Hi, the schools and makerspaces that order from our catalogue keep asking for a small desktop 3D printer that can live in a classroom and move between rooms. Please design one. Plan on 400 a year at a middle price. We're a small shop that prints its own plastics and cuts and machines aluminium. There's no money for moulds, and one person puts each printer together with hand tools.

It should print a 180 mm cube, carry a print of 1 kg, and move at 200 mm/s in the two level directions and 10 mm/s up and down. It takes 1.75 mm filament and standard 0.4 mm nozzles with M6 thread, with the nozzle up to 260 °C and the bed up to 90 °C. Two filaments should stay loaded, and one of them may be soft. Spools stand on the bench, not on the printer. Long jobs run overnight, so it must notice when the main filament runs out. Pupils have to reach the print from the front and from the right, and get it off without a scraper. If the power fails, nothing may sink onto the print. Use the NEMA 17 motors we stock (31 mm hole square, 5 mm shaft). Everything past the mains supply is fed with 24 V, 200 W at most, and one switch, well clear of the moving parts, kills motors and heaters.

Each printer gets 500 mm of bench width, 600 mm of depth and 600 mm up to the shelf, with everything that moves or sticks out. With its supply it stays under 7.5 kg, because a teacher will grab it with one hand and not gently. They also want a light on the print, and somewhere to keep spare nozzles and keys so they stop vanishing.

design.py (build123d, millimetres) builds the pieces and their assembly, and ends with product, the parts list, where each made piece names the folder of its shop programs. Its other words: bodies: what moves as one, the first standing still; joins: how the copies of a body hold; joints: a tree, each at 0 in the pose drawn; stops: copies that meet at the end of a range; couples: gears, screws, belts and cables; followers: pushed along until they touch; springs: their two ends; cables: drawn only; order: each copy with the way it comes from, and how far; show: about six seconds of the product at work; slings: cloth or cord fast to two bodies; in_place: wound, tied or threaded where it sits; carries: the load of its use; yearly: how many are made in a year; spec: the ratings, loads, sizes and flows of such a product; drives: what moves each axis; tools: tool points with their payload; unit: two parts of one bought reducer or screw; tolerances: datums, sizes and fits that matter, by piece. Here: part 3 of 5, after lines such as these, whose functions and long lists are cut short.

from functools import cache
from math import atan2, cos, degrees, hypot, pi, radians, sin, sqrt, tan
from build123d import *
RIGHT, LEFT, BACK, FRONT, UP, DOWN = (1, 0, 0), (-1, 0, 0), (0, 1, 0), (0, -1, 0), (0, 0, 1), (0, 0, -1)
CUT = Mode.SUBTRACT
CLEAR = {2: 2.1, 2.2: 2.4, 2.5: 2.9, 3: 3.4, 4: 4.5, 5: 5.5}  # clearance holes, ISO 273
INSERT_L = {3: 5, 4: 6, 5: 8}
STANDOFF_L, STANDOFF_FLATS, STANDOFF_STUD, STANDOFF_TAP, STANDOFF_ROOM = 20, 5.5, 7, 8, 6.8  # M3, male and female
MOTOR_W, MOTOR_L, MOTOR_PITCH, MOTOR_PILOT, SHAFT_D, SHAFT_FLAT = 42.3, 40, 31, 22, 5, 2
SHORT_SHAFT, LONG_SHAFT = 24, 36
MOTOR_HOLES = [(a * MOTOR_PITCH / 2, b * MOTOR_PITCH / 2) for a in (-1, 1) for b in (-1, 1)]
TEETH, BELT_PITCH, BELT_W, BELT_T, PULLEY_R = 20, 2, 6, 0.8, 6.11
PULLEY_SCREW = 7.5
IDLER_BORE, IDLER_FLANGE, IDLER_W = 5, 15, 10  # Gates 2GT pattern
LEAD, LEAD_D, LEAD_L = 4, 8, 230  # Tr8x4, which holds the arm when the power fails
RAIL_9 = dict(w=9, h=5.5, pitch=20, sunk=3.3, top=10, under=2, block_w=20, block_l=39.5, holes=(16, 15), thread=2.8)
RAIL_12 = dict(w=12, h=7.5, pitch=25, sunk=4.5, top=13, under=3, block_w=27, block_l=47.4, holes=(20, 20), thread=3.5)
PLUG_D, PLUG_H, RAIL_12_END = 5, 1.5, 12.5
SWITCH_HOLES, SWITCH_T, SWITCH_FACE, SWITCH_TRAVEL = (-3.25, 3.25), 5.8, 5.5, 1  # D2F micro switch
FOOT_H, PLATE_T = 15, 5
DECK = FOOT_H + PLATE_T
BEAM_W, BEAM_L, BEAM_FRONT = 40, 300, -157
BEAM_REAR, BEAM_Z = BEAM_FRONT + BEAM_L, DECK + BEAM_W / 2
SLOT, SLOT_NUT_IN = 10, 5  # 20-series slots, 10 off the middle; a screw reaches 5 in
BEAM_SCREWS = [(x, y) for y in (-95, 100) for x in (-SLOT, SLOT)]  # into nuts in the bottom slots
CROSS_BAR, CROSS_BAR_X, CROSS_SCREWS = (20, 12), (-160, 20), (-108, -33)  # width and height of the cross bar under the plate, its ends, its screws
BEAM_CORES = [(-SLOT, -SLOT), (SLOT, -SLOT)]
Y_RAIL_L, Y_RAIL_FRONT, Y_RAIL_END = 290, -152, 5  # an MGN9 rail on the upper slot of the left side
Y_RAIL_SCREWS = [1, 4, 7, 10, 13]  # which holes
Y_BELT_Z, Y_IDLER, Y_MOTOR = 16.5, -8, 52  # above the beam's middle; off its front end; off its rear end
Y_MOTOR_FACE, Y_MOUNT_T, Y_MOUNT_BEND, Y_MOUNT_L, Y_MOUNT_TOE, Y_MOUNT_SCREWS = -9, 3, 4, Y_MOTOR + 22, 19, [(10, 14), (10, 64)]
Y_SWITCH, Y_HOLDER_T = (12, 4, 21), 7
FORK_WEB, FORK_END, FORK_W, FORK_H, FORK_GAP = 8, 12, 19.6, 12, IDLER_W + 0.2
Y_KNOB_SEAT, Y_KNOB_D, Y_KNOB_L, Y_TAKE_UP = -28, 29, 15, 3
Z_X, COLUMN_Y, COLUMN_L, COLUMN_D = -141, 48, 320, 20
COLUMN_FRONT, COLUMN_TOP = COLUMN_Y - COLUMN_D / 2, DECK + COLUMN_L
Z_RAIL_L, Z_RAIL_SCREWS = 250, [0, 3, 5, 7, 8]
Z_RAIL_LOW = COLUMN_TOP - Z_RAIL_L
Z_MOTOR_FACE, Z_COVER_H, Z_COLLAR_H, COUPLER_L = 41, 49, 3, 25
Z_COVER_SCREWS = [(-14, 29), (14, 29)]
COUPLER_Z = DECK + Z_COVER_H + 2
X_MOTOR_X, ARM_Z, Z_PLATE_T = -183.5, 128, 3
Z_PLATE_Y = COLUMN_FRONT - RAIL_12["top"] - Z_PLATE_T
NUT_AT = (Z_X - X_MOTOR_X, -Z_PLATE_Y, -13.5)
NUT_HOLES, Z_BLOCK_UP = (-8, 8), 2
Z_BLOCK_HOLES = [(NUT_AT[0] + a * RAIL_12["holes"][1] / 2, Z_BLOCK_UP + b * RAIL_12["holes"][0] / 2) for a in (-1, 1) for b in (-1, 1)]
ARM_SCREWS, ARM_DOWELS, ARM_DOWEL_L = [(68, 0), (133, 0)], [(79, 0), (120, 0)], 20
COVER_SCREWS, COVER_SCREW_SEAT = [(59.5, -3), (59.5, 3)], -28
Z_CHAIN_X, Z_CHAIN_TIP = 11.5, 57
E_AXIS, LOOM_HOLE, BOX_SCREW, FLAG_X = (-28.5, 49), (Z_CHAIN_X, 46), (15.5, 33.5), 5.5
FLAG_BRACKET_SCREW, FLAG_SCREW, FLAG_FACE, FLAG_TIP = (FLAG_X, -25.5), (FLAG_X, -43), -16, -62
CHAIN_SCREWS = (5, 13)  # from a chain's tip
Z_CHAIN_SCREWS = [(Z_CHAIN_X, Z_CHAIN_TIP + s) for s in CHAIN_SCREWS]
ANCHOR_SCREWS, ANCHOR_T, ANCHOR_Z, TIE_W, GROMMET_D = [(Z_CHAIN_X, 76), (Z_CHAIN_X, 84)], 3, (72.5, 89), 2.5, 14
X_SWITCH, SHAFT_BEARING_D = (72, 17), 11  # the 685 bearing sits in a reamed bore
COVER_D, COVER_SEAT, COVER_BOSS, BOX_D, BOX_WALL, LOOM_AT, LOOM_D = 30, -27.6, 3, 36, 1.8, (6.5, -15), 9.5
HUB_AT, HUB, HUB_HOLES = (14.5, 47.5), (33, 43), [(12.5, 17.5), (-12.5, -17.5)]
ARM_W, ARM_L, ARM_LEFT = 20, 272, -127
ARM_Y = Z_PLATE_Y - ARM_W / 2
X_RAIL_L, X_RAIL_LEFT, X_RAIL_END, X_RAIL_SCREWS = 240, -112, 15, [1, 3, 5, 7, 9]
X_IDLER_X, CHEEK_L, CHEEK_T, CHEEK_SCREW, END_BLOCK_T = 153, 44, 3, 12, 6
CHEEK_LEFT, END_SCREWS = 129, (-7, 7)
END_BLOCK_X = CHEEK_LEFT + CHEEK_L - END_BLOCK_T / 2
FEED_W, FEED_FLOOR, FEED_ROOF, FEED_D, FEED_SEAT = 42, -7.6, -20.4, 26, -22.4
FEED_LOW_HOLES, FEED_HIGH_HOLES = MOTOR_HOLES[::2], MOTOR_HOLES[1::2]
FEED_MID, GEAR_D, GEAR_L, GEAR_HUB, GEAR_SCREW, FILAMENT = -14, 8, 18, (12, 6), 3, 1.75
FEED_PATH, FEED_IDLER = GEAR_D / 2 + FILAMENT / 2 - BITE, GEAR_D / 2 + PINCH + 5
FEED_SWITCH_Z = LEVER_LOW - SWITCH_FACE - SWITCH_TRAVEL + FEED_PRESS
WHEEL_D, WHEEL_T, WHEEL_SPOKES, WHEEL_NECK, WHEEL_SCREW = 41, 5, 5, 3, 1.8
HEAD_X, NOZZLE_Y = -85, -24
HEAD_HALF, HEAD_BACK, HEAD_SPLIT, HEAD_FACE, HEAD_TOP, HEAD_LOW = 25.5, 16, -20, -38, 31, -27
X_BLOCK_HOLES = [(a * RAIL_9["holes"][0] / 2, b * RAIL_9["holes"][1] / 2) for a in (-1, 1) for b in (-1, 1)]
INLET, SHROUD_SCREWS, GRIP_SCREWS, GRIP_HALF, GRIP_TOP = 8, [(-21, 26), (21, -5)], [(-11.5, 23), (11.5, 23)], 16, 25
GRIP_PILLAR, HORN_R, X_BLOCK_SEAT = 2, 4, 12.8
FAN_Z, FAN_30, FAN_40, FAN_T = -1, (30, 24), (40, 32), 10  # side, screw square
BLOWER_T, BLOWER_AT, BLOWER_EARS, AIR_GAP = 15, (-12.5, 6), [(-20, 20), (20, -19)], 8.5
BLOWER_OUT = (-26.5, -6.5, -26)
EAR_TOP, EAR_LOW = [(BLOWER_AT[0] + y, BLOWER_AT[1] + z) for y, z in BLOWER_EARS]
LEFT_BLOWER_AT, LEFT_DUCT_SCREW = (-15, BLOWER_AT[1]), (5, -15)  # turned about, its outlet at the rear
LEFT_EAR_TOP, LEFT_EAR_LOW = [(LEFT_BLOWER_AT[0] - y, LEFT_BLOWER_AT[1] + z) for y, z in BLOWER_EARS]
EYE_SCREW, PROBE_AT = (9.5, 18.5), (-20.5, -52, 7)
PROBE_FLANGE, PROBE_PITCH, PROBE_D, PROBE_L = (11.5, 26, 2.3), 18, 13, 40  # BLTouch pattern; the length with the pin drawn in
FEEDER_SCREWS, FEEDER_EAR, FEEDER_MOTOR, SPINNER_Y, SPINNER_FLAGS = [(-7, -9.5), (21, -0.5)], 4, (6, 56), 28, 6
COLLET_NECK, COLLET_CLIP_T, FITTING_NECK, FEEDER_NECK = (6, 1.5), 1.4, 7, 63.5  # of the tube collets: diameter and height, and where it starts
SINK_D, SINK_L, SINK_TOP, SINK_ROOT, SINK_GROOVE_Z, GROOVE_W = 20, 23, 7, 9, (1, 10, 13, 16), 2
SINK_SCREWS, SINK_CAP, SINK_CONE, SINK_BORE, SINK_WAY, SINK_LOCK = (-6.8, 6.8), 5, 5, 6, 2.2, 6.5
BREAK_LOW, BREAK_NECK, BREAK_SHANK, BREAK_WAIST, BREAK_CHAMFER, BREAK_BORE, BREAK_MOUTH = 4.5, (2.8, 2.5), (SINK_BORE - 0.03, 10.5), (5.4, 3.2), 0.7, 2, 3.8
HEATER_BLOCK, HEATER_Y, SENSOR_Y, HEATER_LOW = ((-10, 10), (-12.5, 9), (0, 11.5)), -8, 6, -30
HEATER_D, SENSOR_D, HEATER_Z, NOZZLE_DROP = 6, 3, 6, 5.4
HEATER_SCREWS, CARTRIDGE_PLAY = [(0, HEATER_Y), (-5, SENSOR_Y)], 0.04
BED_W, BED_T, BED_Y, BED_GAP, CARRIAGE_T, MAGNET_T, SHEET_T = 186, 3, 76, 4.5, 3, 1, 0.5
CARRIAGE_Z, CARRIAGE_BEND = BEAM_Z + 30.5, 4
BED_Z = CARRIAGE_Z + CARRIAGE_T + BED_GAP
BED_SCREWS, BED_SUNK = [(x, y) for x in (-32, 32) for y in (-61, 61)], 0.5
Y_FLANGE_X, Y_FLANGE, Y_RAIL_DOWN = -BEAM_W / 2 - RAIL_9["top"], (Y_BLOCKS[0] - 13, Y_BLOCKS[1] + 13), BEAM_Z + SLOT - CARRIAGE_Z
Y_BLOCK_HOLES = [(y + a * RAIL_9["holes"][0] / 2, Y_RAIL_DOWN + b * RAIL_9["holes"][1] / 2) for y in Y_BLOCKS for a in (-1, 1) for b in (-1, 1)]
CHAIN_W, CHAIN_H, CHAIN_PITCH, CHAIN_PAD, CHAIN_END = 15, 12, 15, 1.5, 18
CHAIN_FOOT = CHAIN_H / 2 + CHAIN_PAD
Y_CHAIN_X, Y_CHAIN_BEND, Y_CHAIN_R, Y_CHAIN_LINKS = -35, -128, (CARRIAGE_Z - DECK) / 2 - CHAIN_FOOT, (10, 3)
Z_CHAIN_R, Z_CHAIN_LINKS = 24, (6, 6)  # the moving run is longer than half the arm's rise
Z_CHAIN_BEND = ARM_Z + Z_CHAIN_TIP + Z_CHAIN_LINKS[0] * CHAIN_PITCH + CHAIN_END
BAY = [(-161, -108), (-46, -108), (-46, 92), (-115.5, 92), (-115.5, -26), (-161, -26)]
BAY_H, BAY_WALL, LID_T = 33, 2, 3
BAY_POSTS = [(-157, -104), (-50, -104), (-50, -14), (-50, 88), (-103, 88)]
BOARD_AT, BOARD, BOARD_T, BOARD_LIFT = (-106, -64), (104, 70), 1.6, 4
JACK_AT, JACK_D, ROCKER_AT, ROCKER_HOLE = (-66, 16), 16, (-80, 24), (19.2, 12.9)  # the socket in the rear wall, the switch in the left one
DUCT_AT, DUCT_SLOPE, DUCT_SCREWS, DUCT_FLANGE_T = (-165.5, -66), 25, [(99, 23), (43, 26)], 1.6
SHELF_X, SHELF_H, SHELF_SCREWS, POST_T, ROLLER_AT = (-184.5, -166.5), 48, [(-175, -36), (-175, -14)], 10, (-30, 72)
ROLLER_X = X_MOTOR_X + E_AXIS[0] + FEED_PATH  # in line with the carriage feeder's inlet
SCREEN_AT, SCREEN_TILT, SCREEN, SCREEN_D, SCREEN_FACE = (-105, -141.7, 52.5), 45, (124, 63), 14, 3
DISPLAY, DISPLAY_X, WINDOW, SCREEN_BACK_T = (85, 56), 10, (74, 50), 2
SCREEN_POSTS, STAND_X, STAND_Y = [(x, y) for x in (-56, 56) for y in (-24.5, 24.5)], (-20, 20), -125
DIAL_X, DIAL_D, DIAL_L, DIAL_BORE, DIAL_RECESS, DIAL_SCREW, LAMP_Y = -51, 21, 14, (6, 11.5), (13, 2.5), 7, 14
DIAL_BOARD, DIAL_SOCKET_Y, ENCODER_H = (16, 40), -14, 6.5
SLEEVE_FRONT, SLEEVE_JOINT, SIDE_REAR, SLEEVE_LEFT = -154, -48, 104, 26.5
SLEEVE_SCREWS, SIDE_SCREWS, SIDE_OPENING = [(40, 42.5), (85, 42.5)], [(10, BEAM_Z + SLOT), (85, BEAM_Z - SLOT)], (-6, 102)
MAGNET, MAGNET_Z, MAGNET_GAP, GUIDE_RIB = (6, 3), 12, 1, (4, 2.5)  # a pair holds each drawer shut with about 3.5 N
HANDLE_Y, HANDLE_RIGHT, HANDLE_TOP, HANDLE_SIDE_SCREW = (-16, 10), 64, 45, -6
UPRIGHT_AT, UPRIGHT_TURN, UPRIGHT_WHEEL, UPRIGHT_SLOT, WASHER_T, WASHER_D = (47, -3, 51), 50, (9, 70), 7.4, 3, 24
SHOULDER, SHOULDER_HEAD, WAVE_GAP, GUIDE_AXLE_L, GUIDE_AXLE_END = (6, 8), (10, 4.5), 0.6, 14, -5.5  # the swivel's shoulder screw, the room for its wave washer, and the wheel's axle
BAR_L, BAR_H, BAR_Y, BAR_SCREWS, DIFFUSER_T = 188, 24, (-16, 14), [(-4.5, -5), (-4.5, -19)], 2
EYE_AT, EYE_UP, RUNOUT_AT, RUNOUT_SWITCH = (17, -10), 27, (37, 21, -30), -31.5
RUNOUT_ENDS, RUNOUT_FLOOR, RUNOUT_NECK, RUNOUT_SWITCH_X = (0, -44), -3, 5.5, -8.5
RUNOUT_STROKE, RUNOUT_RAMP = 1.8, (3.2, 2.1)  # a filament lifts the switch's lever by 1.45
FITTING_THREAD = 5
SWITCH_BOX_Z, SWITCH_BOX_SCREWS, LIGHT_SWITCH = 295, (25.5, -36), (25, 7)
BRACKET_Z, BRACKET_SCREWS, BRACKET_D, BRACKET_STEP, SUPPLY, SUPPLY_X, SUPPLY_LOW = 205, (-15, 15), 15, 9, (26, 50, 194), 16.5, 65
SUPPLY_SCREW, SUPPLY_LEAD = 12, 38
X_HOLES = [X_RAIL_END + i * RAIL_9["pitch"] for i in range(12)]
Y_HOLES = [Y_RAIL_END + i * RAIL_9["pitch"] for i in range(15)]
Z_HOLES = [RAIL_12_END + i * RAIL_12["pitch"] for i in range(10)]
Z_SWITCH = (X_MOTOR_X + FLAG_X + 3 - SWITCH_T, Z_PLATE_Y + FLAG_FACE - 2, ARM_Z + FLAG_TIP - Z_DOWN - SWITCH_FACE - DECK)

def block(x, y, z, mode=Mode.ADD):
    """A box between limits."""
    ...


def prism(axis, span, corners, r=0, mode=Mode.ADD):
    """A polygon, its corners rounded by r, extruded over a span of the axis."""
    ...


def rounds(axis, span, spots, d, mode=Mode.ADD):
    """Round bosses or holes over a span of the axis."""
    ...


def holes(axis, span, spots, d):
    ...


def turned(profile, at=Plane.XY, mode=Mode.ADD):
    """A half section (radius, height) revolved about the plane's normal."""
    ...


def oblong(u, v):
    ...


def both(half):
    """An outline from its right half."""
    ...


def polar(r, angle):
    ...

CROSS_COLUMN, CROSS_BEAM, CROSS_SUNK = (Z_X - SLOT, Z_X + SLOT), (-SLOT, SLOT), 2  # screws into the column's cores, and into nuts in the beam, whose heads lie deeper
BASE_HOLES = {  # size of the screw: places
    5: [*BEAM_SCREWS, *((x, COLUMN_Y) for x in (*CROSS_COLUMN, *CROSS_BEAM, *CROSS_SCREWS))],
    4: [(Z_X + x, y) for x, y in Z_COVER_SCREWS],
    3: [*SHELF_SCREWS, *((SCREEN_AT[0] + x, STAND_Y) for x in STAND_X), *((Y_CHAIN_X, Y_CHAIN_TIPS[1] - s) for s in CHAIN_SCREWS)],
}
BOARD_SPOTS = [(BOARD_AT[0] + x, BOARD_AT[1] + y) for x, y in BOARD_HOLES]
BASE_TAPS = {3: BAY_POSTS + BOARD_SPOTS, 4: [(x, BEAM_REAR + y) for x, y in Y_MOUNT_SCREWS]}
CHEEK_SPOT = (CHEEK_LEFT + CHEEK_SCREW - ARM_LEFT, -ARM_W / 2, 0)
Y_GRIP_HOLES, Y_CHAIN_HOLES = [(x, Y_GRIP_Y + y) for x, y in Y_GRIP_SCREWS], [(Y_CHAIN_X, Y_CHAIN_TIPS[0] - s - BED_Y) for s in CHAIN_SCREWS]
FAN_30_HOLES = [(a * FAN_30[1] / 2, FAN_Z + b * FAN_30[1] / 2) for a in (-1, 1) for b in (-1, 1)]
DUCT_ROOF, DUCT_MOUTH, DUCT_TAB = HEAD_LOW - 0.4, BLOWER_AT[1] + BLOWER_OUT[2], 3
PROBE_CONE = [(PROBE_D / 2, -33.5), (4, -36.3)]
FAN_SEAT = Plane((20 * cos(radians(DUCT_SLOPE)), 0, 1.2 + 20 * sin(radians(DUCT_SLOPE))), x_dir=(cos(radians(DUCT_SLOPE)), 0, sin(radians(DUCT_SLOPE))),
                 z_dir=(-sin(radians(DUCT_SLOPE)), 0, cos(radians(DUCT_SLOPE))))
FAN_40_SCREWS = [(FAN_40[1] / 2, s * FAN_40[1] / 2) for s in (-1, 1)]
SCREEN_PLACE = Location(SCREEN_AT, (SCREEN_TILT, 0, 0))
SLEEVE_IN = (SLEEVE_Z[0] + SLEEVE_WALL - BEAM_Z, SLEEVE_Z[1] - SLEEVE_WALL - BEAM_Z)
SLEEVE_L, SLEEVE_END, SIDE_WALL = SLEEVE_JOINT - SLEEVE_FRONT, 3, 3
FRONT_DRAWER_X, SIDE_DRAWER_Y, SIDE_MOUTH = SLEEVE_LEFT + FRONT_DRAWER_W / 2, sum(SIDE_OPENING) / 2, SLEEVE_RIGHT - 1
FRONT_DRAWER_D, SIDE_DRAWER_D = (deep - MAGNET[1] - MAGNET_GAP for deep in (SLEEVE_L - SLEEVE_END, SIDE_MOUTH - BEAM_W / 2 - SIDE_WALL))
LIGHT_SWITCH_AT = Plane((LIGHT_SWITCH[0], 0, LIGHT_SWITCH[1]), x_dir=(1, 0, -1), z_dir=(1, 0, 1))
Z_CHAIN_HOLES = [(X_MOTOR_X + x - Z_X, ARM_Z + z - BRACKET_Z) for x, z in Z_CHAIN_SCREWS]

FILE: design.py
@cache
def make_stepper_shaft(length):
    with BuildPart() as shaft:
        turned([(0, 2 - MOTOR_L), (SHAFT_D / 2, 2 - MOTOR_L), (SHAFT_D / 2, length - 0.3), (SHAFT_D / 2 - 0.3, length), (0, length)])
        block((SHAFT_FLAT, SHAFT_D), (-SHAFT_D, SHAFT_D), (4, length), CUT)
    return shaft.part


@cache
def make_pulley():
    with BuildPart() as pulley:
        rounds("Z", (-3.7, 3.7), [(0, 0)], 2 * PULLEY_R)
        holes("Z", (-3.7, 3.7), [polar(PULLEY_R - 0.15, 360 / TEETH * i) for i in range(TEETH)], 1.2)
        rounds("Z", (-4.8, -3.7), [(0, 0)], 16)
        rounds("Z", (3.7, 11), [(0, 0)], 16)
        holes("Z", (-5, 11), [(0, 0)], SHAFT_D + 0.02)
        holes("X", (0, 8), [(0, PULLEY_SCREW)], 3)
    return pulley.part


@cache
def make_idler_wheel():
    hub, flange, side = IDLER_BORE / 2 + 1.05, IDLER_FLANGE / 2, IDLER_W / 2 - 0.3
    with BuildPart() as wheel:
        turned([(hub, -side), (flange, -side), (flange, -3.5), (PULLEY_R, -3.5), (PULLEY_R, 3.5), (flange, 3.5), (flange, side), (hub, side)])
    return wheel.part


@cache
def make_ring(bore, outside, low, high):
    with BuildPart() as ring:
        turned(oblong((bore / 2, outside / 2), (low, high)))
    return ring.part


@cache
def make_belt(centres):
    """An open length whose two ends meet in the grip; drawn closed round two wheels on the x axis, and without its teeth."""
    with BuildPart() as belt:
        with BuildSketch():
            with Locations((centres / 2, 0)):
                SlotCenterToCenter(centres, 2 * (PULLEY_R + BELT_T))
                SlotCenterToCenter(centres, 2 * PULLEY_R, mode=CUT)
        extrude(amount=BELT_W / 2, both=True)
    return belt.part


def rail_section(size, play=0):
    half, top, groove = size["w"] / 2 + play, size["h"] + play, size["h"] - 1.9
    return both([(half, 0), (half, groove - 0.9), (half - 0.8, groove), (half, groove + 0.9), (half, top - 0.4), (half - 0.4, top)])


def rail(size, length, places):
    with BuildPart() as bar:
        prism("X", (0, length), rail_section(size))
        holes("Z", (0, size["h"]), [(x, 0) for x in places], 3.5)
        holes("Z", (size["h"] - size["sunk"], size["h"]), [(x, 0) for x in places], 6)
    return bar.part


def block_holes(size):
    return [(a * size["holes"][0] / 2, b * size["holes"][1] / 2) for a in (-1, 1) for b in (-1, 1)]


def rail_block(size):
    half, long, top = size["block_w"] / 2, size["block_l"] / 2, size["top"]
    with BuildPart() as part:
        block((6 - long, long - 6), (-half, half), (size["under"], top))
        prism("X", (-long, long), oblong((0.3 - half, half - 0.3), (size["under"] + 0.1, top - 0.4)), 1)
        prism("X", (-long, long), rail_section(size, 0.04), mode=CUT)
        holes("Z", (top, top - size["thread"] - 0.6), block_holes(size), 3)
    return part.part


@cache
def make_rail_plug(sunk):
    """Pushed into a rail's last hole, it stops the block; its barbs are left off."""
    with BuildPart() as plug:
        turned([(0, -sunk), (3, -sunk), (3, -0.3), (PLUG_D / 2, -0.3), (PLUG_D / 2, PLUG_H), (0, PLUG_H)])
    return plug.part


@cache
def make_lead_screw():
    """Its two-start thread is drawn as rings."""
    r, crests = LEAD_D / 2, range(12, LEAD_L - 1, 2)
    with BuildPart() as screw:
        turned([(0, 0), (r, 0), *(p for z in crests for p in ((r, z), (r - 0.8, z + 0.65), (r, z + 1.3))), (r, LEAD_L - 0.5), (r - 0.5, LEAD_L), (0, LEAD_L)])
    return screw.part


@cache
def make_lead_nut():
    """With a trimmed flange, whose bearing face lies on z = 0."""
    with BuildPart() as nut:
        rounds("Z", (-3.5, 0), [(0, 0)], 22)
        block((-12, 12), (-5.25, 5.25), (-4, 0), Mode.INTERSECT)
        rounds("Z", (-5, 10), [(0, 0)], 10.2)
        holes("Z", (-5, 10), [(0, 0)], LEAD_D + 0.1)
        holes("Z", (-3.5, 0), [(s, 0) for s in NUT_HOLES], CLEAR[3])
    return nut.part


SHAFT_IN_COUPLER = DECK + Z_MOTOR_FACE + SHORT_SHAFT - COUPLER_Z
COUPLER_SCREWS = (3.5, COUPLER_L - 3.5)


@cache
def make_coupler():
    with BuildPart() as coupler:
        turned([(2.51, 0), (9, 0), (9.5, 0.5), (9.5, COUPLER_L - 0.5), (9, COUPLER_L), (4.01, COUPLER_L), (4.01, SHAFT_IN_COUPLER), (2.51, SHAFT_IN_COUPLER)])
        for i in range(5):
            turned(oblong((7.5, 10), (7.8 + 2.2 * i, 8.4 + 2.2 * i)), mode=CUT)
        holes("X", (0, 10), [(0, z) for z in COUPLER_SCREWS], 4)
    return coupler.part


@cache
def make_micro_switch():
    """About the middle between its holes, on the face that it lies on; the button points along +y."""
    with BuildPart() as switch:
        block((-6.4, 6.4), (-1.5, SWITCH_FACE), (0, SWITCH_T))
        block((-1.02, 1.02), (SWITCH_FACE - 2 - SWITCH_TRAVEL, SWITCH_FACE), (1.38, 4.42), CUT)
        for x in (-5, 0, 5):
            block((x - 0.4, x + 0.4), (-4.5, -1.5), (2.4, 3.4))
        holes("Z", (0, SWITCH_T), [(s, 0) for s in SWITCH_HOLES], CLEAR[2])
    return switch.part


@cache
def make_switch_button():
    with BuildPart() as button:
        block((-1, 1), (SWITCH_FACE - 2, SWITCH_FACE + SWITCH_TRAVEL), (1.4, 4.4))
    return button.part


@cache
def make_switch_lever():
    """The run-out switch's humped lever, drawn as a ramp on a plunger."""
    foot, (half, high) = SWITCH_FACE + RUNOUT_STROKE, RUNOUT_RAMP
    with BuildPart() as lever:
        prism("Z", (1.4, 4.4), both([(1, foot - 2 - SWITCH_TRAVEL), (1, foot), (half, foot), (0.3, foot + high)]))
    return lever.part


@cache
def make_tie(*corners):
    """A cable tie drawn tight round these corners; its head is left off."""
    with BuildPart() as tie:
        with BuildSketch():
            inside = Polygon(*corners, align=None)
            offset(amount=1)
            add(inside, mode=CUT)
        extrude(amount=TIE_W / 2, both=True)
    return tie.part


@cache
def make_fan(side, pitch):
    """Frame and rotor as one piece."""
    half = side / 2
    with BuildPart() as fan:
        prism("Z", (0, FAN_T), oblong((-half, half), (-half, half)), 2.5)
        holes("Z", (0, FAN_T), [(0, 0)], side - 2)
        holes("Z", (0, FAN_T), [(a * pitch / 2, b * pitch / 2) for a in (-1, 1) for b in (-1, 1)], 3.3)
        turned([(0, 0), (side / 4, 0), (side / 4, FAN_T - 1.5), (side / 4 - 1, FAN_T - 0.5), (0, FAN_T - 0.5)])
        with BuildSketch():
            Rectangle(side - 1, 1.6, rotation=45)
            Rectangle(side - 1, 1.6, rotation=-45)
        extrude(amount=1.2)
        with PolarLocations(side * 0.34, 7):
            with Locations(Location((0, 0, 5.5), (35, 0, 0))):
                Box(side * 0.23, side / 4, 0.6)
    return fan.part


@cache
def make_blower():
    """5015: about its wheel's axis on its closed face; the intake looks along +x."""
    (front, rear, mouth), span = BLOWER_OUT, (0, BLOWER_T)
    scroll = [polar(21 + 5.5 * (a + 90) / 270, a) for a in range(-90, 181, 30)]
    with BuildPart() as blower:
        with BuildSketch(Plane.YZ):
            with BuildLine():
                Spline(*scroll, tangents=((1, 0), (0, -1)))
                Polyline(scroll[-1], (front, mouth), (rear, mouth), (rear, -21), scroll[0])
            make_face()
            for ear in BLOWER_EARS:
                with Locations(Location((ear[0] * 0.9, ear[1] * 0.9), degrees(atan2(ear[1], ear[0])))):
                    SlotCenterToCenter(hypot(*ear) * 0.2, 7)
        extrude(amount=BLOWER_T)
        prism("X", (4, 11), [polar(23, 48), polar(24.8, 48), polar(25, 60), polar(23, 60)])  # the clip that holds its halves together
        holes("X", span, BLOWER_EARS, CLEAR[3])
        turned(oblong((12, 16), (3, BLOWER_T)), Plane.YZ, CUT)
        holes("X", (BLOWER_T - 2, BLOWER_T), [(0, 0)], 32)
        block((1.2, BLOWER_T - 1.2), (front + 1.2, rear - 1.2), (mouth, -19), CUT)
    return blower.part


@cache
def make_head_feeder():
    """A geared direct feeder with a sprung idler lever and an ear on each side of the filament, about the nozzle's axis at the arm's height."""
    low, (neck, high), (left, right), face = HEAD_TOP, COLLET_NECK, FEEDER_SCREWS, -12
    case = lambda e: [(-3 + e, low), (17.5 - e, low), (17.5 - e, 44), (12.5 - e, 49), (12.5 - e, 61 - e), (3.5, 61 - e), (-3 + e, 51)]
    with BuildPart() as feeder:
        prism("Y", (face, face + 4), case(0), 1.5)  # front plate
        chamfer(feeder.faces().sort_by(Axis.Y)[0].edges(), 0.6)
        prism("Y", (face + 4, 3), case(0.6), 1)
        prism("Y", (face + 1, -4), [(14, 36), (19.5, 36), (19.5, 64), (17.5, 66.5), (13.5, 65), (13.5, 50)], 1.2)  # idler lever
        prism("Y", (3, 8), [(-3, low), (20, low), (20, 42), (34.5, 51), (34.5, 57), (25, 62), (4, 62), (-7, 57), (-7, 51), (-3, 47)], 2)  # motor plate
        prism("Z", (low, low + FEEDER_EAR), oblong((left[0] - 3.5, 2), (left[1] - 2.5, left[1] + 3.5)), 2)
        prism("Z", (low, low + FEEDER_EAR), oblong((12, right[0] + 3.5), (right[1] - 5, right[1] + 7)), 3)
        for y, spots in ((face, [(6.5, 56.5), (1.5, 37), (14, 40)]), (3, [(30.5, 54)])):  # the heads of its screws, in counterbores
            holes("Y", (y, y + 1.5), spots, 5.6)
            rounds("Y", (y - 0.6, y + 1.5), spots, 4.6)
            for x, z in spots:
                prism("Y", (y - 0.6, y + 1), [(x + u, z + v) for u, v in (polar(1.3, 60 * i) for i in range(6))], mode=CUT)
        for ring in ((2.9, 4), (1.5, 2.1)):  # the drive shaft's bearing
            turned(oblong(ring, (-0.8, 0)), Plane((7, face, 46), z_dir=FRONT), CUT)
        turned([(0, -4), (3.7, -4), (3.7, 0), (neck / 2, 0), (neck / 2, high), (3.7, high), (3.7, high + 1), (0, high + 1)], Plane((INLET, 0, FEEDER_NECK)))
        holes("Z", (low, 66), [(INLET, 0)], 2.4)
        holes("Z", (58, 66), [(INLET, 0)], 4.2)
        holes("Z", (low, low + FEEDER_EAR), FEEDER_SCREWS, CLEAR[3])
    return feeder.part


@cache
def make_thumb_screw():
    """Presses the idler lever through a spring, whose coils are drawn as rings."""
    with BuildPart() as screw:
        turned([(0, 0), (3.2, 0), (3.2, 0.6), *(p for z in (0.6, 2.1, 3.6, 5.1) for p in ((2, z + 0.1), (2.9, z + 0.75), (2, z + 1.4))), (3.8, 6.6), (3.8, 11), (3.3, 11.5), (0, 11.5)])
        holes("Z", (6.6, 11.5), [polar(4, 30 * i) for i in range(12)], 1.1)
    return screw.part


@cache
def make_round_stepper():
    with BuildPart() as case:
        turned([(1.55, 0), (18.2, 0), (18.2, 5), (17.8, 5), (17.8, 12), (18.2, 12), (18.2, 17), (17, 18), (1.55, 18)])
    return case.part


@cache
def make_pin(d, length, low=0):
    with BuildPart() as pin:
        turned([(0, low), (d / 2 - 0.3, low), (d / 2, low + 0.3), (d / 2, low + length - 0.3), (d / 2 - 0.3, low + length), (0, low + length)])
    return pin.part


@cache
def make_nozzle():
    with BuildPart() as nozzle:
        turned([(0.2, 0), (0.5, 0), (2.2, 2), (3, 2), (3, NOZZLE_DROP + 7), (1, NOZZLE_DROP + 7), (1, 2), (0.2, 0.8)])
        prism("Z", (2, 5), [polar(4.04, 60 * i) for i in range(6)])
        holes("Z", (2, 5), [(0, 0)], 2)
    return nozzle.part


@cache
def make_sock():
    (x0, x1), (y0, y1), (_, top) = HEATER_BLOCK
    with BuildPart() as sock:
        prism("Z", (-1.2, top), oblong((x0 - 1.2, x1 + 1.2), (y0 - 1.2, y1 + 1.2)), 1.2)
        block((x0, x1), (y0, y1), (0, top), CUT)
        holes("Z", (-2, 0), [(0, 0)], 9)
        for y, d in ((HEATER_Y, HEATER_D), (SENSOR_Y, SENSOR_D)):
            block((x0 - 2, x0), (y - d / 2, y + d / 2), (HEATER_Z - d / 2, top), CUT)
    return sock.part


@cache
def make_probe():
    """BLTouch pattern, about the top of its flange; its socket looks left."""
    wide, long, thick = PROBE_FLANGE
    with BuildPart() as probe:
        prism("Z", (-thick, 0), both([(3.5, -long / 2), (wide / 2, -5), (wide / 2, 5), (3.5, long / 2)]), 2)
        turned([(0, 0), (5.5, 0), (5.5, -12), (PROBE_D / 2, -12), *PROBE_CONE, (1, PROBE_CONE[1][1]), (1, -PROBE_L), (0, -PROBE_L)])
        block((-8, 0), (-4.5, 4.5), (-11, -4))
        holes("Z", (-thick, 0), [(0, -PROBE_PITCH / 2), (0, PROBE_PITCH / 2)], 3.2)
    return probe.part

@cache
def make_push_fitting():
    neck, low, high = COLLET_NECK[0] / 2, FITTING_NECK, FITTING_NECK + COLLET_NECK[1]
    with BuildPart() as fitting:
        prism("Z", (0, 5), [polar(5.2, 60 * i) for i in range(6)])
        turned([(0, -FITTING_THREAD), (3, -FITTING_THREAD), (3, 5), (4.5, 5), (4.5, low), (neck, low), (neck, high), (5, high), (5, 9.5), (0, 9.5)])
        holes("Z", (-FITTING_THREAD, 10), [(0, 0)], 2.4)
        holes("Z", (0, 10), [(0, 0)], 4.2)
    return fitting.part


@cache
def make_bed_heater():
    """A foil with its screw terminal, under z = 0."""
    with BuildPart() as foil:
        prism("Z", (-0.5, 0), oblong((-87, 87), (-87, 87)), 4)
        holes("Z", (-1, 0), BED_SCREWS, 13)
        block((42, 62), (-86, -74), (-7, -0.5))
        for x in (42, 51.4, 60.8):
            block((x, x + 1.2), (-86, -74), (-11, -7))
    return foil.part


def chain(radius, links):
    """A drag chain about its bend's axis. Its runs lie along +y, the moving one at +z."""
    half, high = CHAIN_W / 2, CHAIN_H / 2
    steps = round(pi * radius / CHAIN_PITCH)
    pins = [*((i * CHAIN_PITCH, radius) for i in range(links[0], 0, -1)), *(polar(radius, 90 + 180 * i / steps) for i in range(steps + 1)), *((i * CHAIN_PITCH, -radius) for i in range(1, links[1] + 1))]
    places = [(Location(((a[0] + b[0]) / 2, (a[1] + b[1]) / 2), degrees(atan2(b[1] - a[1], b[0] - a[0]))), hypot(b[0] - a[0], b[1] - a[1])) for a, b in zip(pins, pins[1:])]
    with BuildSketch(Plane.YZ) as cheeks:
        for place, length in places:
            with Locations(place):
                Polygon(*both([(length / 2 - 2, -high), (length / 2 + 1, -3.5), (length / 2 + 1, 3.5), (length / 2 - 2, high)]), align=None)
    with BuildSketch(Plane.YZ) as bars:
        for place, _ in places:
            with Locations(place):
                with Locations((0, high - 0.75), (0, 0.75 - high)):
                    Rectangle(6, 1.5)
    with BuildPart() as part:
        extrude(bars.sketch, half - 2, dir=RIGHT, both=True)
        for side in (-1, 1):
            extrude(Pos(side * (half - 2.4), 0, 0) * cheeks.sketch, 2, dir=(side, 0, 0))
            rounds("X", (side * (half - 0.4), side * half), pins, 6)
    return part.part


@cache
def make_chain_end():
    """About the chain's last pin; its foot faces +z and has two brass bushes, drawn as tapped holes."""
    half, sole = CHAIN_W / 2 - 0.4, (CHAIN_FOOT, CHAIN_FOOT - 4)
    with BuildPart() as end:
        block((-half, half), (1, CHAIN_END), sole)
        for side in (-1, 1):
            prism("X", (side * (half - 2), side * half), [(1, -CHAIN_H / 2), (6, -CHAIN_H / 2), (CHAIN_END, sole[1]), (1, sole[1])])
        holes("Z", sole, [(0, CHAIN_END - s) for s in CHAIN_SCREWS], 3)
    return end.part


@cache
def make_standoff():
    with BuildPart() as standoff:
        prism("Z", (0, STANDOFF_L), [polar(STANDOFF_FLATS / sqrt(3), 60 * i) for i in range(6)])
        rounds("Z", (-STANDOFF_STUD, 0), [(0, 0)], 3)
        holes("Z", (STANDOFF_L, STANDOFF_L - STANDOFF_TAP - 1), [(0, 0)], 3)
    return standoff.part


SUPPLY_HOLES = [(SUPPLY_SCREW - SUPPLY_X, BRACKET_Z + z - SUPPLY_LOW) for z in BRACKET_SCREWS]


@cache
def make_supply():
    """A slim case with bevelled edges, a cover with sunk screws, and a fixing tab at its top."""
    w, d, h = SUPPLY
    side = w / 2
    with BuildPart() as supply:
        prism("Z", (0, h), [(-side, 0), (side - 3, 0), (side, 3), (side, d - 3), (side - 3, d), (-side, d)], 1)
        for y in (7, d - 8):  # the cover's seams
            block((side - 0.6, side), (y, y + 1), (0, h), CUT)
        for z in (h - 23, h - 52, 52, 23):
            for plane in (Plane((side, 14, z), z_dir=RIGHT), Plane((2, 0, z), z_dir=FRONT)):
                turned([(0, -1.5), (0.7, -1.5), (0.7, -0.3), (1.8, -0.3), (1.8, -1), (2.3, -1), (2.3, 0), (0, 0)], plane, CUT)
        prism("Y", (0, 1.5), oblong((2, side - 4), (h - 2, h + 4)), 1)
        holes("Y", (0, 1.5), [(5.5, h + 1.8)], 2.5)
        holes("Y", (0, 6), SUPPLY_HOLES, 4)
        holes("Z", (0, 4), [(0, SUPPLY_LEAD)], 5.2)
        block((-8, 8), (d - 14, d), (h - 40, h - 16), CUT)  # IEC 60320 C14 inlet
    return supply.part


@cache
def make_display():
    """3.5 inches, with its board and feet; the glass lies on z = 0."""
    w, h = DISPLAY
    with BuildPart() as display:
        block((-w / 2, w / 2), (-h / 2, h / 2), (-5.6, 0))
        rounds("Z", (-5.6, SCREEN_FACE + SCREEN_BACK_T - SCREEN_D), [(a * (w / 2 - 4), b * (h / 2 - 4)) for a in (-1, 1) for b in (-1, 1)], 5)
        block((-18, 2), (0, 5), (-8, -5.6))
    return display.part


@cache
def make_encoder():
    """EC11, standing on the board."""
    with BuildPart() as encoder:
        block((-6, 6), (-6, 6), (0, ENCODER_H))
        rounds("Z", (ENCODER_H, ENCODER_H + 6), [(0, 0)], 7)
        holes("Z", (2, ENCODER_H + 6), [(0, 0)], 4.1)
    return encoder.part


@cache
def make_encoder_shaft():
    top = ENCODER_H + SCREEN_FACE + 1 + DIAL_BORE[1] - 1
    with BuildPart() as shaft:
        turned([(0, 2), (2, 2), (2, ENCODER_H + 6.3), (2.99, ENCODER_H + 6.3), (2.99, top), (0, top)])
        block((1.5, 4), (-4, 4), (ENCODER_H + 7.5, top), CUT)
    return shaft.part


@cache
def make_nut(d, flats, high):
    with BuildPart() as nut:
        prism("Z", (0, high), [polar(flats / sqrt(3), 60 * i) for i in range(6)])
        holes("Z", (0, high), [(0, 0)], d)
    return nut.part


@cache
def make_slot_nut(size):
    """For a 20-series slot along x, whose face lies on z = 0."""
    with BuildPart() as nut:
        prism("X", (-5, 5), both([(3.2, -SLOT_NUT_IN), (4.9, -3.3), (4.9, -1.8), (2.9, -1.8), (2.9, -0.5)]))
        holes("Z", (0, -6), [(0, 0)], size)
    return nut.part


@cache
def make_shoulder_screw():
    """About the end of its shoulder; the head lies toward +z."""
    (d, long), (head, high), stud = SHOULDER, SHOULDER_HEAD, INSERT_L[5]
    with BuildPart() as screw:
        turned([(0, -stud), (2, -stud), (2.5, 0.5 - stud), (2.5, 0), (d / 2, 0), (d / 2, long), (head / 2, long), (head / 2, long + high - 0.4), (head / 2 - 0.4, long + high), (0, long + high)])
        prism("Z", (long + high, long + high - 2.5), [polar(3 / sqrt(3), 60 * i) for i in range(6)], mode=CUT)
    return screw.part


@cache
def make_led_strip():
    with BuildPart() as strip:
        block((0, 170), (-5, 5), (-0.6, 0))
        for i in range(10):
            block((7 + 16.7 * i, 12 + 16.7 * i), (-2.5, 2.5), (-2, -0.6))
    return strip.part


@cache
def make_rocker():
    with BuildPart() as switch:
        block((-9.5, 9.5), (-6.35, 6.35), (-11, 0))
        block((-10.5, 10.5), (-7.5, 7.5), (0, 2))
        prism("Y", (-5, 5), [(-8.3, 2), (8.3, 2), (8.3, 5.1), (-8.3, 3.1)])
        for x in (-3.5, 3.5):
            block((x - 0.4, x + 0.4), (-2.4, 2.4), (-17.1, -11))
    return switch.part


@cache
def make_turned(*profile):
    with BuildPart() as part:
        turned(profile)
    return part.part


@cache
def make_fastener(standard):
    """A screw or insert by its name; the origin lies where its head bears."""
    kind, size = standard.split()
    d, length = (float(v) for v in size.lstrip("M").split("x"))
    r, cap = d / 2, {2: 3.8, 2.5: 4.5, 3: 5.5, 4: 7, 5: 8.5}.get(d, 0) / 2
    if kind == "INSERT":
        return make_ring(d, d + 1, -length, 0)
    tip = [(0, -length), (0.1 * d, -length), (r, 0.8 * d - length)] if kind == "TAPPING" else [(0, -length), (r - 0.12 * d, -length), (r, 0.12 * d - length)]
    head = {
        "ISO4762": [(r, 0), (cap, 0), (cap, 0.9 * d), (cap - 0.08 * d, d), (0, d)],
        "ISO7380": [(r, 0), (0.95 * d, 0), (0.95 * d, 0.08 * d), (0.8 * d, 0.33 * d), (0.4 * d, 0.55 * d), (0, 0.55 * d)],
        "TAPPING": [(r, 0), (0.95 * d, 0), (0.95 * d, 0.45 * d), (0.62 * d, 0.83 * d), (0, 0.83 * d)],
        "ISO10642": [(r, -0.62 * d), (1.12 * d, 0), (0, 0)],
    }.get(kind, [(r, 0), (0, 0)])
    with BuildPart() as screw:
        turned(tip + head)
        if kind != "ROD":
            prism("Z", (head[-1][1], head[-1][1] - 0.45 * d), [polar((0.46 if kind == "ISO4762" else 0.33) * d, 60 * i) for i in range(6)], mode=CUT)
    return screw.part


# ---------------------------------------------------------------- places
def at(origin, way=UP, x=None):
    """A place whose z points this way."""
    return Plane(origin, x_dir=x, z_dir=way).location


def seats(frame, axis, level, spots, way):
    """Places on one level of an axis of a frame."""
    point = {"X": lambda u, v: (level, u, v), "Y": lambda u, v: (u, level, v), "Z": lambda u, v: (u, v, level)}[axis]
    return [frame * at(point(*spot), way) for spot in spots]


WORLD, ON_DECK = Location(), Pos(0, 0, DECK)
BEAM_NOSE, BEAM_TAIL = Pos(0, BEAM_FRONT, BEAM_Z), Pos(0, BEAM_REAR, BEAM_Z)
COLUMN, Z_AXIS, CARRIAGE = Pos(Z_X, COLUMN_Y, DECK), Pos(Z_X, 0, DECK), Pos(X_MOTOR_X, Z_PLATE_Y, ARM_Z)
ARM, HEAD, BED = Pos(ARM_LEFT, ARM_Y, ARM_Z), Pos(HEAD_X, NOZZLE_Y, ARM_Z), Pos(0, BED_Y, CARRIAGE_Z)
FEEDER = CARRIAGE * Pos(E_AXIS[0], 0, E_AXIS[1])
X_MOTOR, E_MOTOR = CARRIAGE * at((0, Z_PLATE_T, 0), FRONT, DOWN), FEEDER * at((0, Z_PLATE_T, 0), FRONT, DOWN)
Y_MOTOR_AT, Z_MOTOR = BEAM_TAIL * at((Y_MOTOR_FACE, Y_MOTOR, Y_BELT_Z), RIGHT, DOWN), Z_AXIS * Pos(0, 0, Z_MOTOR_FACE)
X_SHAFT, Y_SHAFT, E_SHAFT = (motor * Rot(0, 0, 180) for motor in (X_MOTOR, Y_MOTOR_AT, E_MOTOR))  # flats upward
X_PULLEY, Y_PULLEY = X_SHAFT * Pos(0, 0, Z_PLATE_T + ARM_W / 2), Y_SHAFT * Pos(0, 0, -Y_MOTOR_FACE)
X_FORK, Y_FORK = Pos(X_IDLER_X, ARM_Y, ARM_Z), BEAM_NOSE * at((0, Y_IDLER, Y_BELT_Z), UP, FRONT)
IN_FORK = at((0, 0, 0), BACK, RIGHT)
X_KNOB, Y_KNOB = at((CHEEK_LEFT + CHEEK_L, ARM_Y, ARM_Z), RIGHT), BEAM_NOSE * at((0, Y_KNOB_SEAT, Y_BELT_Z), FRONT)
X_RAIL = at((X_RAIL_LEFT, ARM_Y - ARM_W / 2, ARM_Z), FRONT, RIGHT)
Y_RAIL, Z_RAIL = at((-BEAM_W / 2, Y_RAIL_FRONT, BEAM_Z + SLOT), LEFT, BACK), at((Z_X, COLUMN_FRONT, Z_RAIL_LOW), FRONT, UP)
COUPLER, GEAR, WHEEL = at((Z_X, 0, COUPLER_Z), UP, RIGHT), E_SHAFT * Pos(0, 0, Z_PLATE_T + 1), E_SHAFT * Pos(0, 0, LONG_SHAFT - WHEEL_T - 1)
HEATER = HEAD * Pos(0, 0, HEATER_LOW)
SMALL_MOTOR = HEAD * at((FEEDER_MOTOR[0], 8, FEEDER_MOTOR[1]), BACK, RIGHT)
FAN_DUCT = Pos(*DUCT_AT, DECK + BAY_H + LID_T)
ENCODER = SCREEN_PLACE * Pos(DIAL_X, 0, -SCREEN_FACE - ENCODER_H)
DIAL = SCREEN_PLACE * Pos(DIAL_X, 0, 1)
SLEEVES = Pos(0, SLEEVE_JOINT, BEAM_Z)
FRONT_DRAWER, SIDE_DRAWER = Pos(FRONT_DRAWER_X, SLEEVE_FRONT, BEAM_Z + SLEEVE_IN[0]), Location((SIDE_MOUTH, SIDE_DRAWER_Y, BEAM_Z + SLEEVE_IN[0]), (0, 0, 90))
DRAWER_BACKS = [place * at((0, depth, MAGNET_Z), BACK) for place, depth in ((FRONT_DRAWER, FRONT_DRAWER_D), (SIDE_DRAWER, SIDE_DRAWER_D))]
UNDER_COLUMN = Pos(0, COLUMN_Y, FOOT_H)
HUB_PLACE, PROBE = CARRIAGE * at((HUB_AT[0], -BOARD_LIFT, HUB_AT[1]), FRONT, RIGHT), HEAD * Pos(PROBE_AT)
FEEDER_OUTLET = FEEDER * Pos(FEED_PATH, FEED_MID, FEED_W / 2)
STANDOFFS = [*seats(CARRIAGE, "Y", 0, MOTOR_HOLES, FRONT), *seats(FEEDER, "Y", 0, FEED_HIGH_HOLES, FRONT)]
HANDLE = Pos(Z_X, COLUMN_Y, COLUMN_TOP)
UPRIGHT, BAR = HANDLE * Pos(UPRIGHT_AT) * Location((0, 0, WASHER_T), (0, 0, UPRIGHT_TURN)), HANDLE * Pos(HANDLE_RIGHT, 0, HANDLE_TOP)
SWIVEL, GUIDES = UPRIGHT * at((0, 0, 0), DOWN), [ON_DECK * at((ROLLER_X, *ROLLER_AT), RIGHT), UPRIGHT * at((UPRIGHT_WHEEL[0], 0, UPRIGHT_WHEEL[1]), BACK)]
RUNOUT, SWITCH_BOX = BAR * Pos(RUNOUT_AT), Pos(Z_X + BEAM_W / 2, COLUMN_Y, SWITCH_BOX_Z)
BRACKET = Pos(Z_X, COLUMN_Y + COLUMN_D / 2, BRACKET_Z)
Y_CHAIN = Pos(Y_CHAIN_X, Y_CHAIN_BEND, DECK + CHAIN_FOOT + Y_CHAIN_R)
Z_CHAIN = at((X_MOTOR_X + Z_CHAIN_X, Z_PLATE_Y + Z_PLATE_T + CHAIN_FOOT + Z_CHAIN_R, Z_CHAIN_BEND), FRONT, LEFT)
JACK = ON_DECK * at((JACK_AT[0], BAY[2][1], JACK_AT[1]), BACK, RIGHT)
ROCKERS = ON_DECK * at((BAY[0][0], *ROCKER_AT), LEFT, BACK), SWITCH_BOX * LIGHT_SWITCH_AT.location
SUPPLY_AT = BRACKET * Pos(SUPPLY_X, BRACKET_D, SUPPLY_LOW - BRACKET_Z)
CLIP = at((-121, -44, 313), (-0.35, -0.15, 0.94), (0.94, 0, 0.35))
SWITCHES = {
    "X": CARRIAGE * at((X_SWITCH[0], 0, X_SWITCH[1]), FRONT, DOWN),
    "Y": BEAM_TAIL * at(Y_SWITCH, UP, LEFT),
    "Z": ON_DECK * at((Z_SWITCH[0] + SWITCH_T, *Z_SWITCH[1:]), LEFT, FRONT),
    "Run-out": RUNOUT * at((RUNOUT_SWITCH_X, RUNOUT_FLOOR, RUNOUT_SWITCH), BACK, UP),
    "Feeder": FEEDER * at((-FEED_W / 2, FEED_MID, FEED_SWITCH_Z), LEFT, FRONT),
}
SLOT_NUTS = {
    "Beam nut": [at((x, y, DECK), DOWN, BACK) for x, y in (*BEAM_SCREWS, *((x, COLUMN_Y) for x in CROSS_BEAM))],
    "Y rail nut": [Y_RAIL * Pos(Y_HOLES[i], 0, 0) for i in Y_RAIL_SCREWS],
    "Arm nut": [CARRIAGE * at((x, 0, z), BACK, RIGHT) for x, z in ARM_SCREWS],
    "Cheek nut": [at((CHEEK_LEFT + CHEEK_SCREW, Z_PLATE_Y, ARM_Z), BACK, RIGHT)],
    "Sleeve nut": [at((BEAM_W / 2, y, z), RIGHT, BACK) for y, z in SIDE_SCREWS],
    "Bracket nut": [BRACKET * at((-SLOT, 0, z), BACK, UP) for z in BRACKET_SCREWS],
    "Switch box nut": [SWITCH_BOX * at((0, 0, z), RIGHT, UP) for z in sorted(SWITCH_BOX_SCREWS)],
    "Handle nut": [HANDLE * at((BEAM_W / 2, 0, HANDLE_SIDE_SCREW), RIGHT, UP)],
}
SLOT_NUT_SIZES = {**dict.fromkeys(SLOT_NUTS, 4), "Beam nut": 5, "Y rail nut": 3}
on_nuts = lambda name: [place * Pos(0, 0, 3) for place in SLOT_NUTS[name]]
on_switch = lambda name: seats(SWITCHES[name], "Z", SWITCH_T, [(s, 0) for s in SWITCH_HOLES], UP)
on_rail = lambda place, size, row, which: seats(place, "Z", size["h"] - size["sunk"], [(row[i], 0) for i in which], UP)
UNDER = -PLATE_T
BLOWERS = HEAD * Pos(HEAD_HALF, *BLOWER_AT), HEAD * Location((-HEAD_HALF - AIR_GAP, *LEFT_BLOWER_AT), (0, 0, 180))

# name: standard, the body that carries it, places. Set screws and the screws of motors, rails and blocks go in with thread locker.
HARDWARE = {
    "Beam screw": ("ISO4762 M5x10", "frame", seats(ON_DECK, "Z", UNDER, BEAM_SCREWS, DOWN)),
    "Column screw": ("ISO10642 M5x30", "frame", seats(UNDER_COLUMN, "Z", -CROSS_BAR[1], [(x, 0) for x in CROSS_COLUMN], DOWN)),
    "Cross beam screw": ("ISO10642 M5x20", "frame", seats(UNDER_COLUMN, "Z", CROSS_SUNK - CROSS_BAR[1], [(x, 0) for x in CROSS_BEAM], DOWN)),
    "Cross bar screw": ("ISO7380 M5x16", "frame", seats(UNDER_COLUMN, "Z", PLATE_T, [(x, 0) for x in CROSS_SCREWS], UP)),
    "Y rail screw": ("ISO4762 M3x6", "frame", on_rail(Y_RAIL, RAIL_9, Y_HOLES, Y_RAIL_SCREWS)),
    "Z rail screw": ("ISO4762 M3x8", "frame", on_rail(Z_RAIL, RAIL_12, Z_HOLES, Z_RAIL_SCREWS)),
    "X rail screw": ("ISO4762 M3x8", "arm", on_rail(X_RAIL, RAIL_9, X_HOLES, X_RAIL_SCREWS)),
    "Y motor screw": ("ISO4762 M3x8", "frame", seats(Y_MOTOR_AT, "Z", Y_MOUNT_T, MOTOR_HOLES, UP)),
    "Y mount screw": ("ISO7380 M4x8", "frame", seats(ON_DECK, "Z", Y_MOUNT_T, BASE_TAPS[4], UP)),
    "Y holder screw": ("ISO7380 M5x20", "frame", seats(BEAM_TAIL, "Y", Y_HOLDER_T, BEAM_CORES[1:], BACK)),
    "Y tensioner screw": ("ISO4762 M5x20", "frame", seats(BEAM_NOSE, "Y", -10, BEAM_CORES, FRONT)),
    "Y pulley screw": ("ISO4026 M3x5", "Y rotor", [Y_PULLEY * at((SHAFT_FLAT + 5, 0, PULLEY_SCREW), RIGHT)]),
    "X pulley screw": ("ISO4026 M3x5", "X rotor", [X_PULLEY * at((SHAFT_FLAT + 5, 0, PULLEY_SCREW), RIGHT)]),
    "Y draw stud": ("ROD M4x18", "frame", [Y_FORK * at((FORK_WEB + 18, 0, 0), RIGHT)]),
    "X draw stud": ("ROD M4x16", "arm", [X_FORK * at((FORK_WEB + 16, 0, 0), RIGHT)]),
    "Y knob insert": ("INSERT M4x6", "frame", [Y_KNOB * at((0, 0, 0), DOWN)]),
    "Y switch screw": ("TAPPING 2x12", "frame", on_switch("Y")),
    "Z switch screw": ("TAPPING 2x12", "frame", on_switch("Z")),
    "X switch screw": ("ISO4762 M2x8", "arm", on_switch("X")),
    "Run-out switch screw": ("TAPPING 2x10", "frame", on_switch("Run-out")),
    "Feeder switch screw": ("TAPPING 2x10", "arm", on_switch("Feeder")),
    "Y grip insert": ("INSERT M3x5", "bed", seats(BED, "Z", 0, Y_GRIP_HOLES, UP)),
    "Y grip screw": ("ISO7380 M3x8", "bed", seats(BED, "Z", CARRIAGE_T, Y_GRIP_HOLES, UP)),
    "Y block screw": ("ISO7380 M3x6", "bed", seats(BED, "X", Y_FLANGE_X - CARRIAGE_T, Y_BLOCK_HOLES, LEFT)),
    "Y chain screw": ("ISO7380 M3x6", "bed", seats(BED, "Z", CARRIAGE_T, Y_CHAIN_HOLES, UP)),
    "Y chain foot screw": ("ISO7380 M3x8", "frame", seats(ON_DECK, "Z", UNDER, BASE_HOLES[3][4:], DOWN)),
    "Levelling screw": ("ISO10642 M3x10", "bed", seats(BED, "Z", BED_Z + BED_T - BED_SUNK - CARRIAGE_Z, BED_SCREWS, UP)),
    "Z motor screw": ("ISO7380 M3x10", "frame", seats(Z_MOTOR, "Z", 6, MOTOR_HOLES, UP)),
    "Z cover insert": ("INSERT M4x6", "frame", seats(Z_AXIS, "Z", 0, Z_COVER_SCREWS, DOWN)),
    "Z cover screw": ("ISO7380 M4x10", "frame", seats(Z_AXIS, "Z", UNDER, Z_COVER_SCREWS, DOWN)),
    "Coupler screw": ("ISO4026 M4x5", "Z rotor", [COUPLER * at((r + 5, 0, z), RIGHT) for r, z in zip((SHAFT_FLAT, LEAD_D / 2), COUPLER_SCREWS)]),
    "Roller insert": ("INSERT M3x5", "frame", seats(ON_DECK, "Z", 0, SHELF_SCREWS, DOWN)),
    "Roller screw": ("ISO7380 M3x10", "frame", seats(ON_DECK, "Z", UNDER, SHELF_SCREWS, DOWN)),
    "Board screw": ("ISO7380 M3x10", "frame", seats(ON_DECK, "Z", BOARD_LIFT + BOARD_T, BOARD_SPOTS, UP)),
    "Lid screw": ("ISO4762 M3x40", "frame", seats(ON_DECK, "Z", BAY_H + LID_T, BAY_POSTS, UP)),
    "Duct screw": ("TAPPING 2.9x6.5", "frame", seats(FAN_DUCT, "Z", DUCT_FLANGE_T, DUCT_SCREWS, UP)),
    "Bay fan screw": ("TAPPING 2.9x16", "frame", seats(FAN_DUCT * FAN_SEAT.location, "Z", FAN_T, FAN_40_SCREWS, UP)),
    "Screen screw": ("TAPPING 2.9x9.5", "frame", seats(SCREEN_PLACE, "Z", -SCREEN_D, SCREEN_POSTS, DOWN)),
    "Stand insert": ("INSERT M3x5", "frame", seats(ON_DECK, "Z", 0, BASE_HOLES[3][2:4], DOWN)),
    "Stand screw": ("ISO7380 M3x10", "frame", seats(ON_DECK, "Z", UNDER, BASE_HOLES[3][2:4], DOWN)),
    "Dial screw": ("ISO4026 M3x8", "dial", [DIAL * at((1.5 + 8, 0, DIAL_SCREW), RIGHT)]),
    "Sleeve insert": ("INSERT M3x5", "frame", seats(WORLD, "Y", SLEEVE_JOINT, SLEEVE_SCREWS, FRONT)),
    "Front sleeve screw": ("ISO10642 M3x8", "frame", seats(WORLD, "Y", SLEEVE_JOINT - SLEEVE_END, SLEEVE_SCREWS, FRONT)),
    "Side sleeve screw": ("ISO7380 M4x8", "frame", on_nuts("Sleeve nut")),
    "Bracket screw": ("ISO7380 M4x8", "frame", on_nuts("Bracket nut")),
    "Supply screw": ("ISO10642 M4x20", "frame", seats(BRACKET, "Y", 0, [(SUPPLY_SCREW, z) for z in BRACKET_SCREWS], FRONT)),
    "Z chain foot screw": ("ISO10642 M3x10", "frame", seats(BRACKET, "Y", BRACKET_STEP, Z_CHAIN_HOLES, FRONT)),
    "Switch box screw": ("ISO7380 M4x8", "frame", on_nuts("Switch box nut")),
    "Handle screw": ("ISO7380 M5x20", "frame", [HANDLE * Pos(SLOT, 0, 5)]),
    "Handle side screw": ("ISO7380 M4x8", "frame", on_nuts("Handle nut")),
    "Upright insert": ("INSERT M5x8", "upright", [SWIVEL]),
    "Handle insert": ("INSERT M3x5", "frame", seats(BAR, "Y", HANDLE_Y[1], BAR_SCREWS, BACK)),
    "Bar screw": ("ISO4762 M3x8", "frame", seats(BAR, "Y", BAR_Y[1], BAR_SCREWS, BACK)),
    "Bar insert": ("INSERT M3x4", "frame", seats(BAR, "Y", BAR_Y[1], [EYE_AT], BACK)),
    "Run-out insert": ("INSERT M6x5", "frame", [RUNOUT * at((0, 0, z), way) for z, way in zip(RUNOUT_ENDS, (UP, DOWN))]),
    "Feeder insert": ("INSERT M6x5", "arm", [FEEDER_OUTLET]),
    "Eye screw": ("ISO4762 M3x8", "frame", seats(BAR, "Y", BAR_Y[1] + 4, [EYE_AT], BACK)),
    "Z block screw": ("ISO10642 M3x6", "arm", seats(CARRIAGE, "Y", 0, Z_BLOCK_HOLES, FRONT)),
    "Arm screw": ("ISO7380 M4x8", "arm", on_nuts("Arm nut")),
    "X motor screw": ("ISO4762 M3x12", "arm", seats(CARRIAGE, "Y", COVER_SEAT, MOTOR_HOLES, FRONT)),
    "Cover screw": ("ISO4762 M2x12", "arm", seats(CARRIAGE, "Y", COVER_SCREW_SEAT, COVER_SCREWS, FRONT)),
    "Carriage board screw": ("ISO7380 M3x10", "arm", seats(HUB_PLACE, "Z", BOARD_T, HUB_HOLES, UP)),
    "Nut insert": ("INSERT M3x5", "arm", seats(CARRIAGE * Pos(NUT_AT), "Z", 0, [(s, 0) for s in NUT_HOLES], DOWN)),
    "Nut screw": ("ISO4762 M3x8", "arm", seats(CARRIAGE * Pos(NUT_AT), "Z", -3.5, [(s, 0) for s in NUT_HOLES], DOWN)),
    "Flag bracket screw": ("ISO4762 M3x16", "arm", seats(CARRIAGE, "Y", -13, [FLAG_BRACKET_SCREW], FRONT)),
    "Flag insert": ("INSERT M3x5", "arm", seats(CARRIAGE, "Y", FLAG_FACE, [FLAG_SCREW], FRONT)),
    "Flag screw": ("ISO4762 M3x8", "arm", seats(CARRIAGE, "Y", FLAG_FACE - 4, [FLAG_SCREW], FRONT)),
    "Box screw": ("ISO4762 M3x35", "arm", seats(CARRIAGE, "Y", -32, [BOX_SCREW], FRONT)),
    "Z chain screw": ("ISO10642 M3x6", "arm", seats(CARRIAGE, "Y", 0, Z_CHAIN_SCREWS, FRONT)),
    "Anchor screw": ("ISO7380 M3x6", "arm", seats(CARRIAGE, "Y", -ANCHOR_T, ANCHOR_SCREWS, FRONT)),
    "Feeder screw": ("ISO4762 M3x30", "arm", seats(FEEDER, "Y", FEED_SEAT, FEED_LOW_HOLES, FRONT)),
    "Feeder cover screw": ("ISO4762 M3x8", "arm", seats(FEEDER, "Y", FEED_SEAT, FEED_HIGH_HOLES, FRONT)),
    "Gear screw": ("ISO4026 M3x4", "feeder rotor", [GEAR * at((SHAFT_FLAT + 4, 0, GEAR_SCREW), RIGHT)]),
    "Front cheek screw": ("ISO7380 M4x10", "arm", [ARM * Pos(CHEEK_SPOT) * at((0, -CHEEK_T, 0), FRONT)]),
    "Rear cheek screw": ("ISO7380 M4x8", "arm", on_nuts("Cheek nut")),
    "Front end screw": ("ISO4762 M2.5x8", "arm", seats(WORLD, "Y", ARM_Y - ARM_W / 2 - CHEEK_T, [(END_BLOCK_X, ARM_Z + z) for z in END_SCREWS], FRONT)),
    "Rear end screw": ("ISO4762 M2.5x8", "arm", seats(WORLD, "Y", ARM_Y + ARM_W / 2 + CHEEK_T, [(END_BLOCK_X, ARM_Z + z) for z in END_SCREWS], BACK)),
    "X block screw": ("ISO7380 M3x6", "head", seats(HEAD, "Y", X_BLOCK_SEAT, X_BLOCK_HOLES, FRONT)),
    "X grip screw": ("ISO7380 M3x10", "head", seats(HEAD, "Y", HEAD_BACK + 5, GRIP_SCREWS, BACK)),
    "Carriage insert": ("INSERT M3x5", "head", [*seats(HEAD, "Y", HEAD_SPLIT, SHROUD_SCREWS, FRONT), *seats(HEAD, "Y", HEAD_BACK, GRIP_SCREWS, BACK), *seats(HEAD, "Z", HEAD_TOP, FEEDER_SCREWS, UP),
                                                *seats(HEAD, "X", HEAD_HALF, [EAR_LOW], RIGHT), *seats(HEAD, "X", -HEAD_HALF - AIR_GAP, [LEFT_EAR_TOP], LEFT), *seats(HEAD, "X", -HEAD_HALF, [LEFT_DUCT_SCREW], LEFT)]),
    "Shroud insert": ("INSERT M3x5", "head", [*seats(HEAD, "Y", HEAD_FACE + FAN_T, FAN_30_HOLES, FRONT), *seats(HEAD, "X", HEAD_HALF, [EAR_TOP], RIGHT), *seats(HEAD, "X", -HEAD_HALF - AIR_GAP, [LEFT_EAR_LOW], LEFT)]),
    "Sink screw": ("ISO4762 M3x16", "head", seats(HEAD, "Z", SINK_TOP + 12, [(0, y) for y in SINK_SCREWS], UP)),

    "Heat break screw": ("ISO4026 M3x6", "head", seats(HEAD, "Y", -BREAK_WAIST[0] / 2 - 6, [(0, SINK_TOP - SINK_L + SINK_LOCK)], FRONT)),
    "Heater screw": ("ISO4026 M3x3", "head", [HEATER * at((*HEATER_SCREWS[0], HEATER_Z - (HEATER_D - CARTRIDGE_PLAY) / 2 - 3), DOWN)]),
    "Thermistor screw": ("ISO4026 M3x4", "head", [HEATER * at((*HEATER_SCREWS[1], HEATER_Z - (SENSOR_D - CARTRIDGE_PLAY) / 2 - 4), DOWN)]),
    "Shroud screw": ("ISO4762 M3x20", "head", seats(HEAD, "Y", HEAD_FACE + 3, SHROUD_SCREWS, FRONT)),
    "Head fan screw": ("ISO7380 M3x16", "head", seats(HEAD, "Y", HEAD_FACE, FAN_30_HOLES, FRONT)),
    "Eye pin": ("TAPPING 2.2x6.5", "head", seats(HEAD, "Y", HEAD_FACE - 1.6, [(s * EYE_SCREW[0], EYE_SCREW[1]) for s in (-1, 1)], FRONT)),
    "Blower screw": ("ISO7380 M3x20", "head", [*seats(BLOWERS[0], "X", BLOWER_T, BLOWER_EARS[:1], RIGHT), *seats(BLOWERS[1], "X", BLOWER_T, BLOWER_EARS, RIGHT)]),
    "Right duct screw": ("ISO7380 M3x25", "head", seats(BLOWERS[0], "X", BLOWER_T + DUCT_TAB, BLOWER_EARS[1:], RIGHT)),
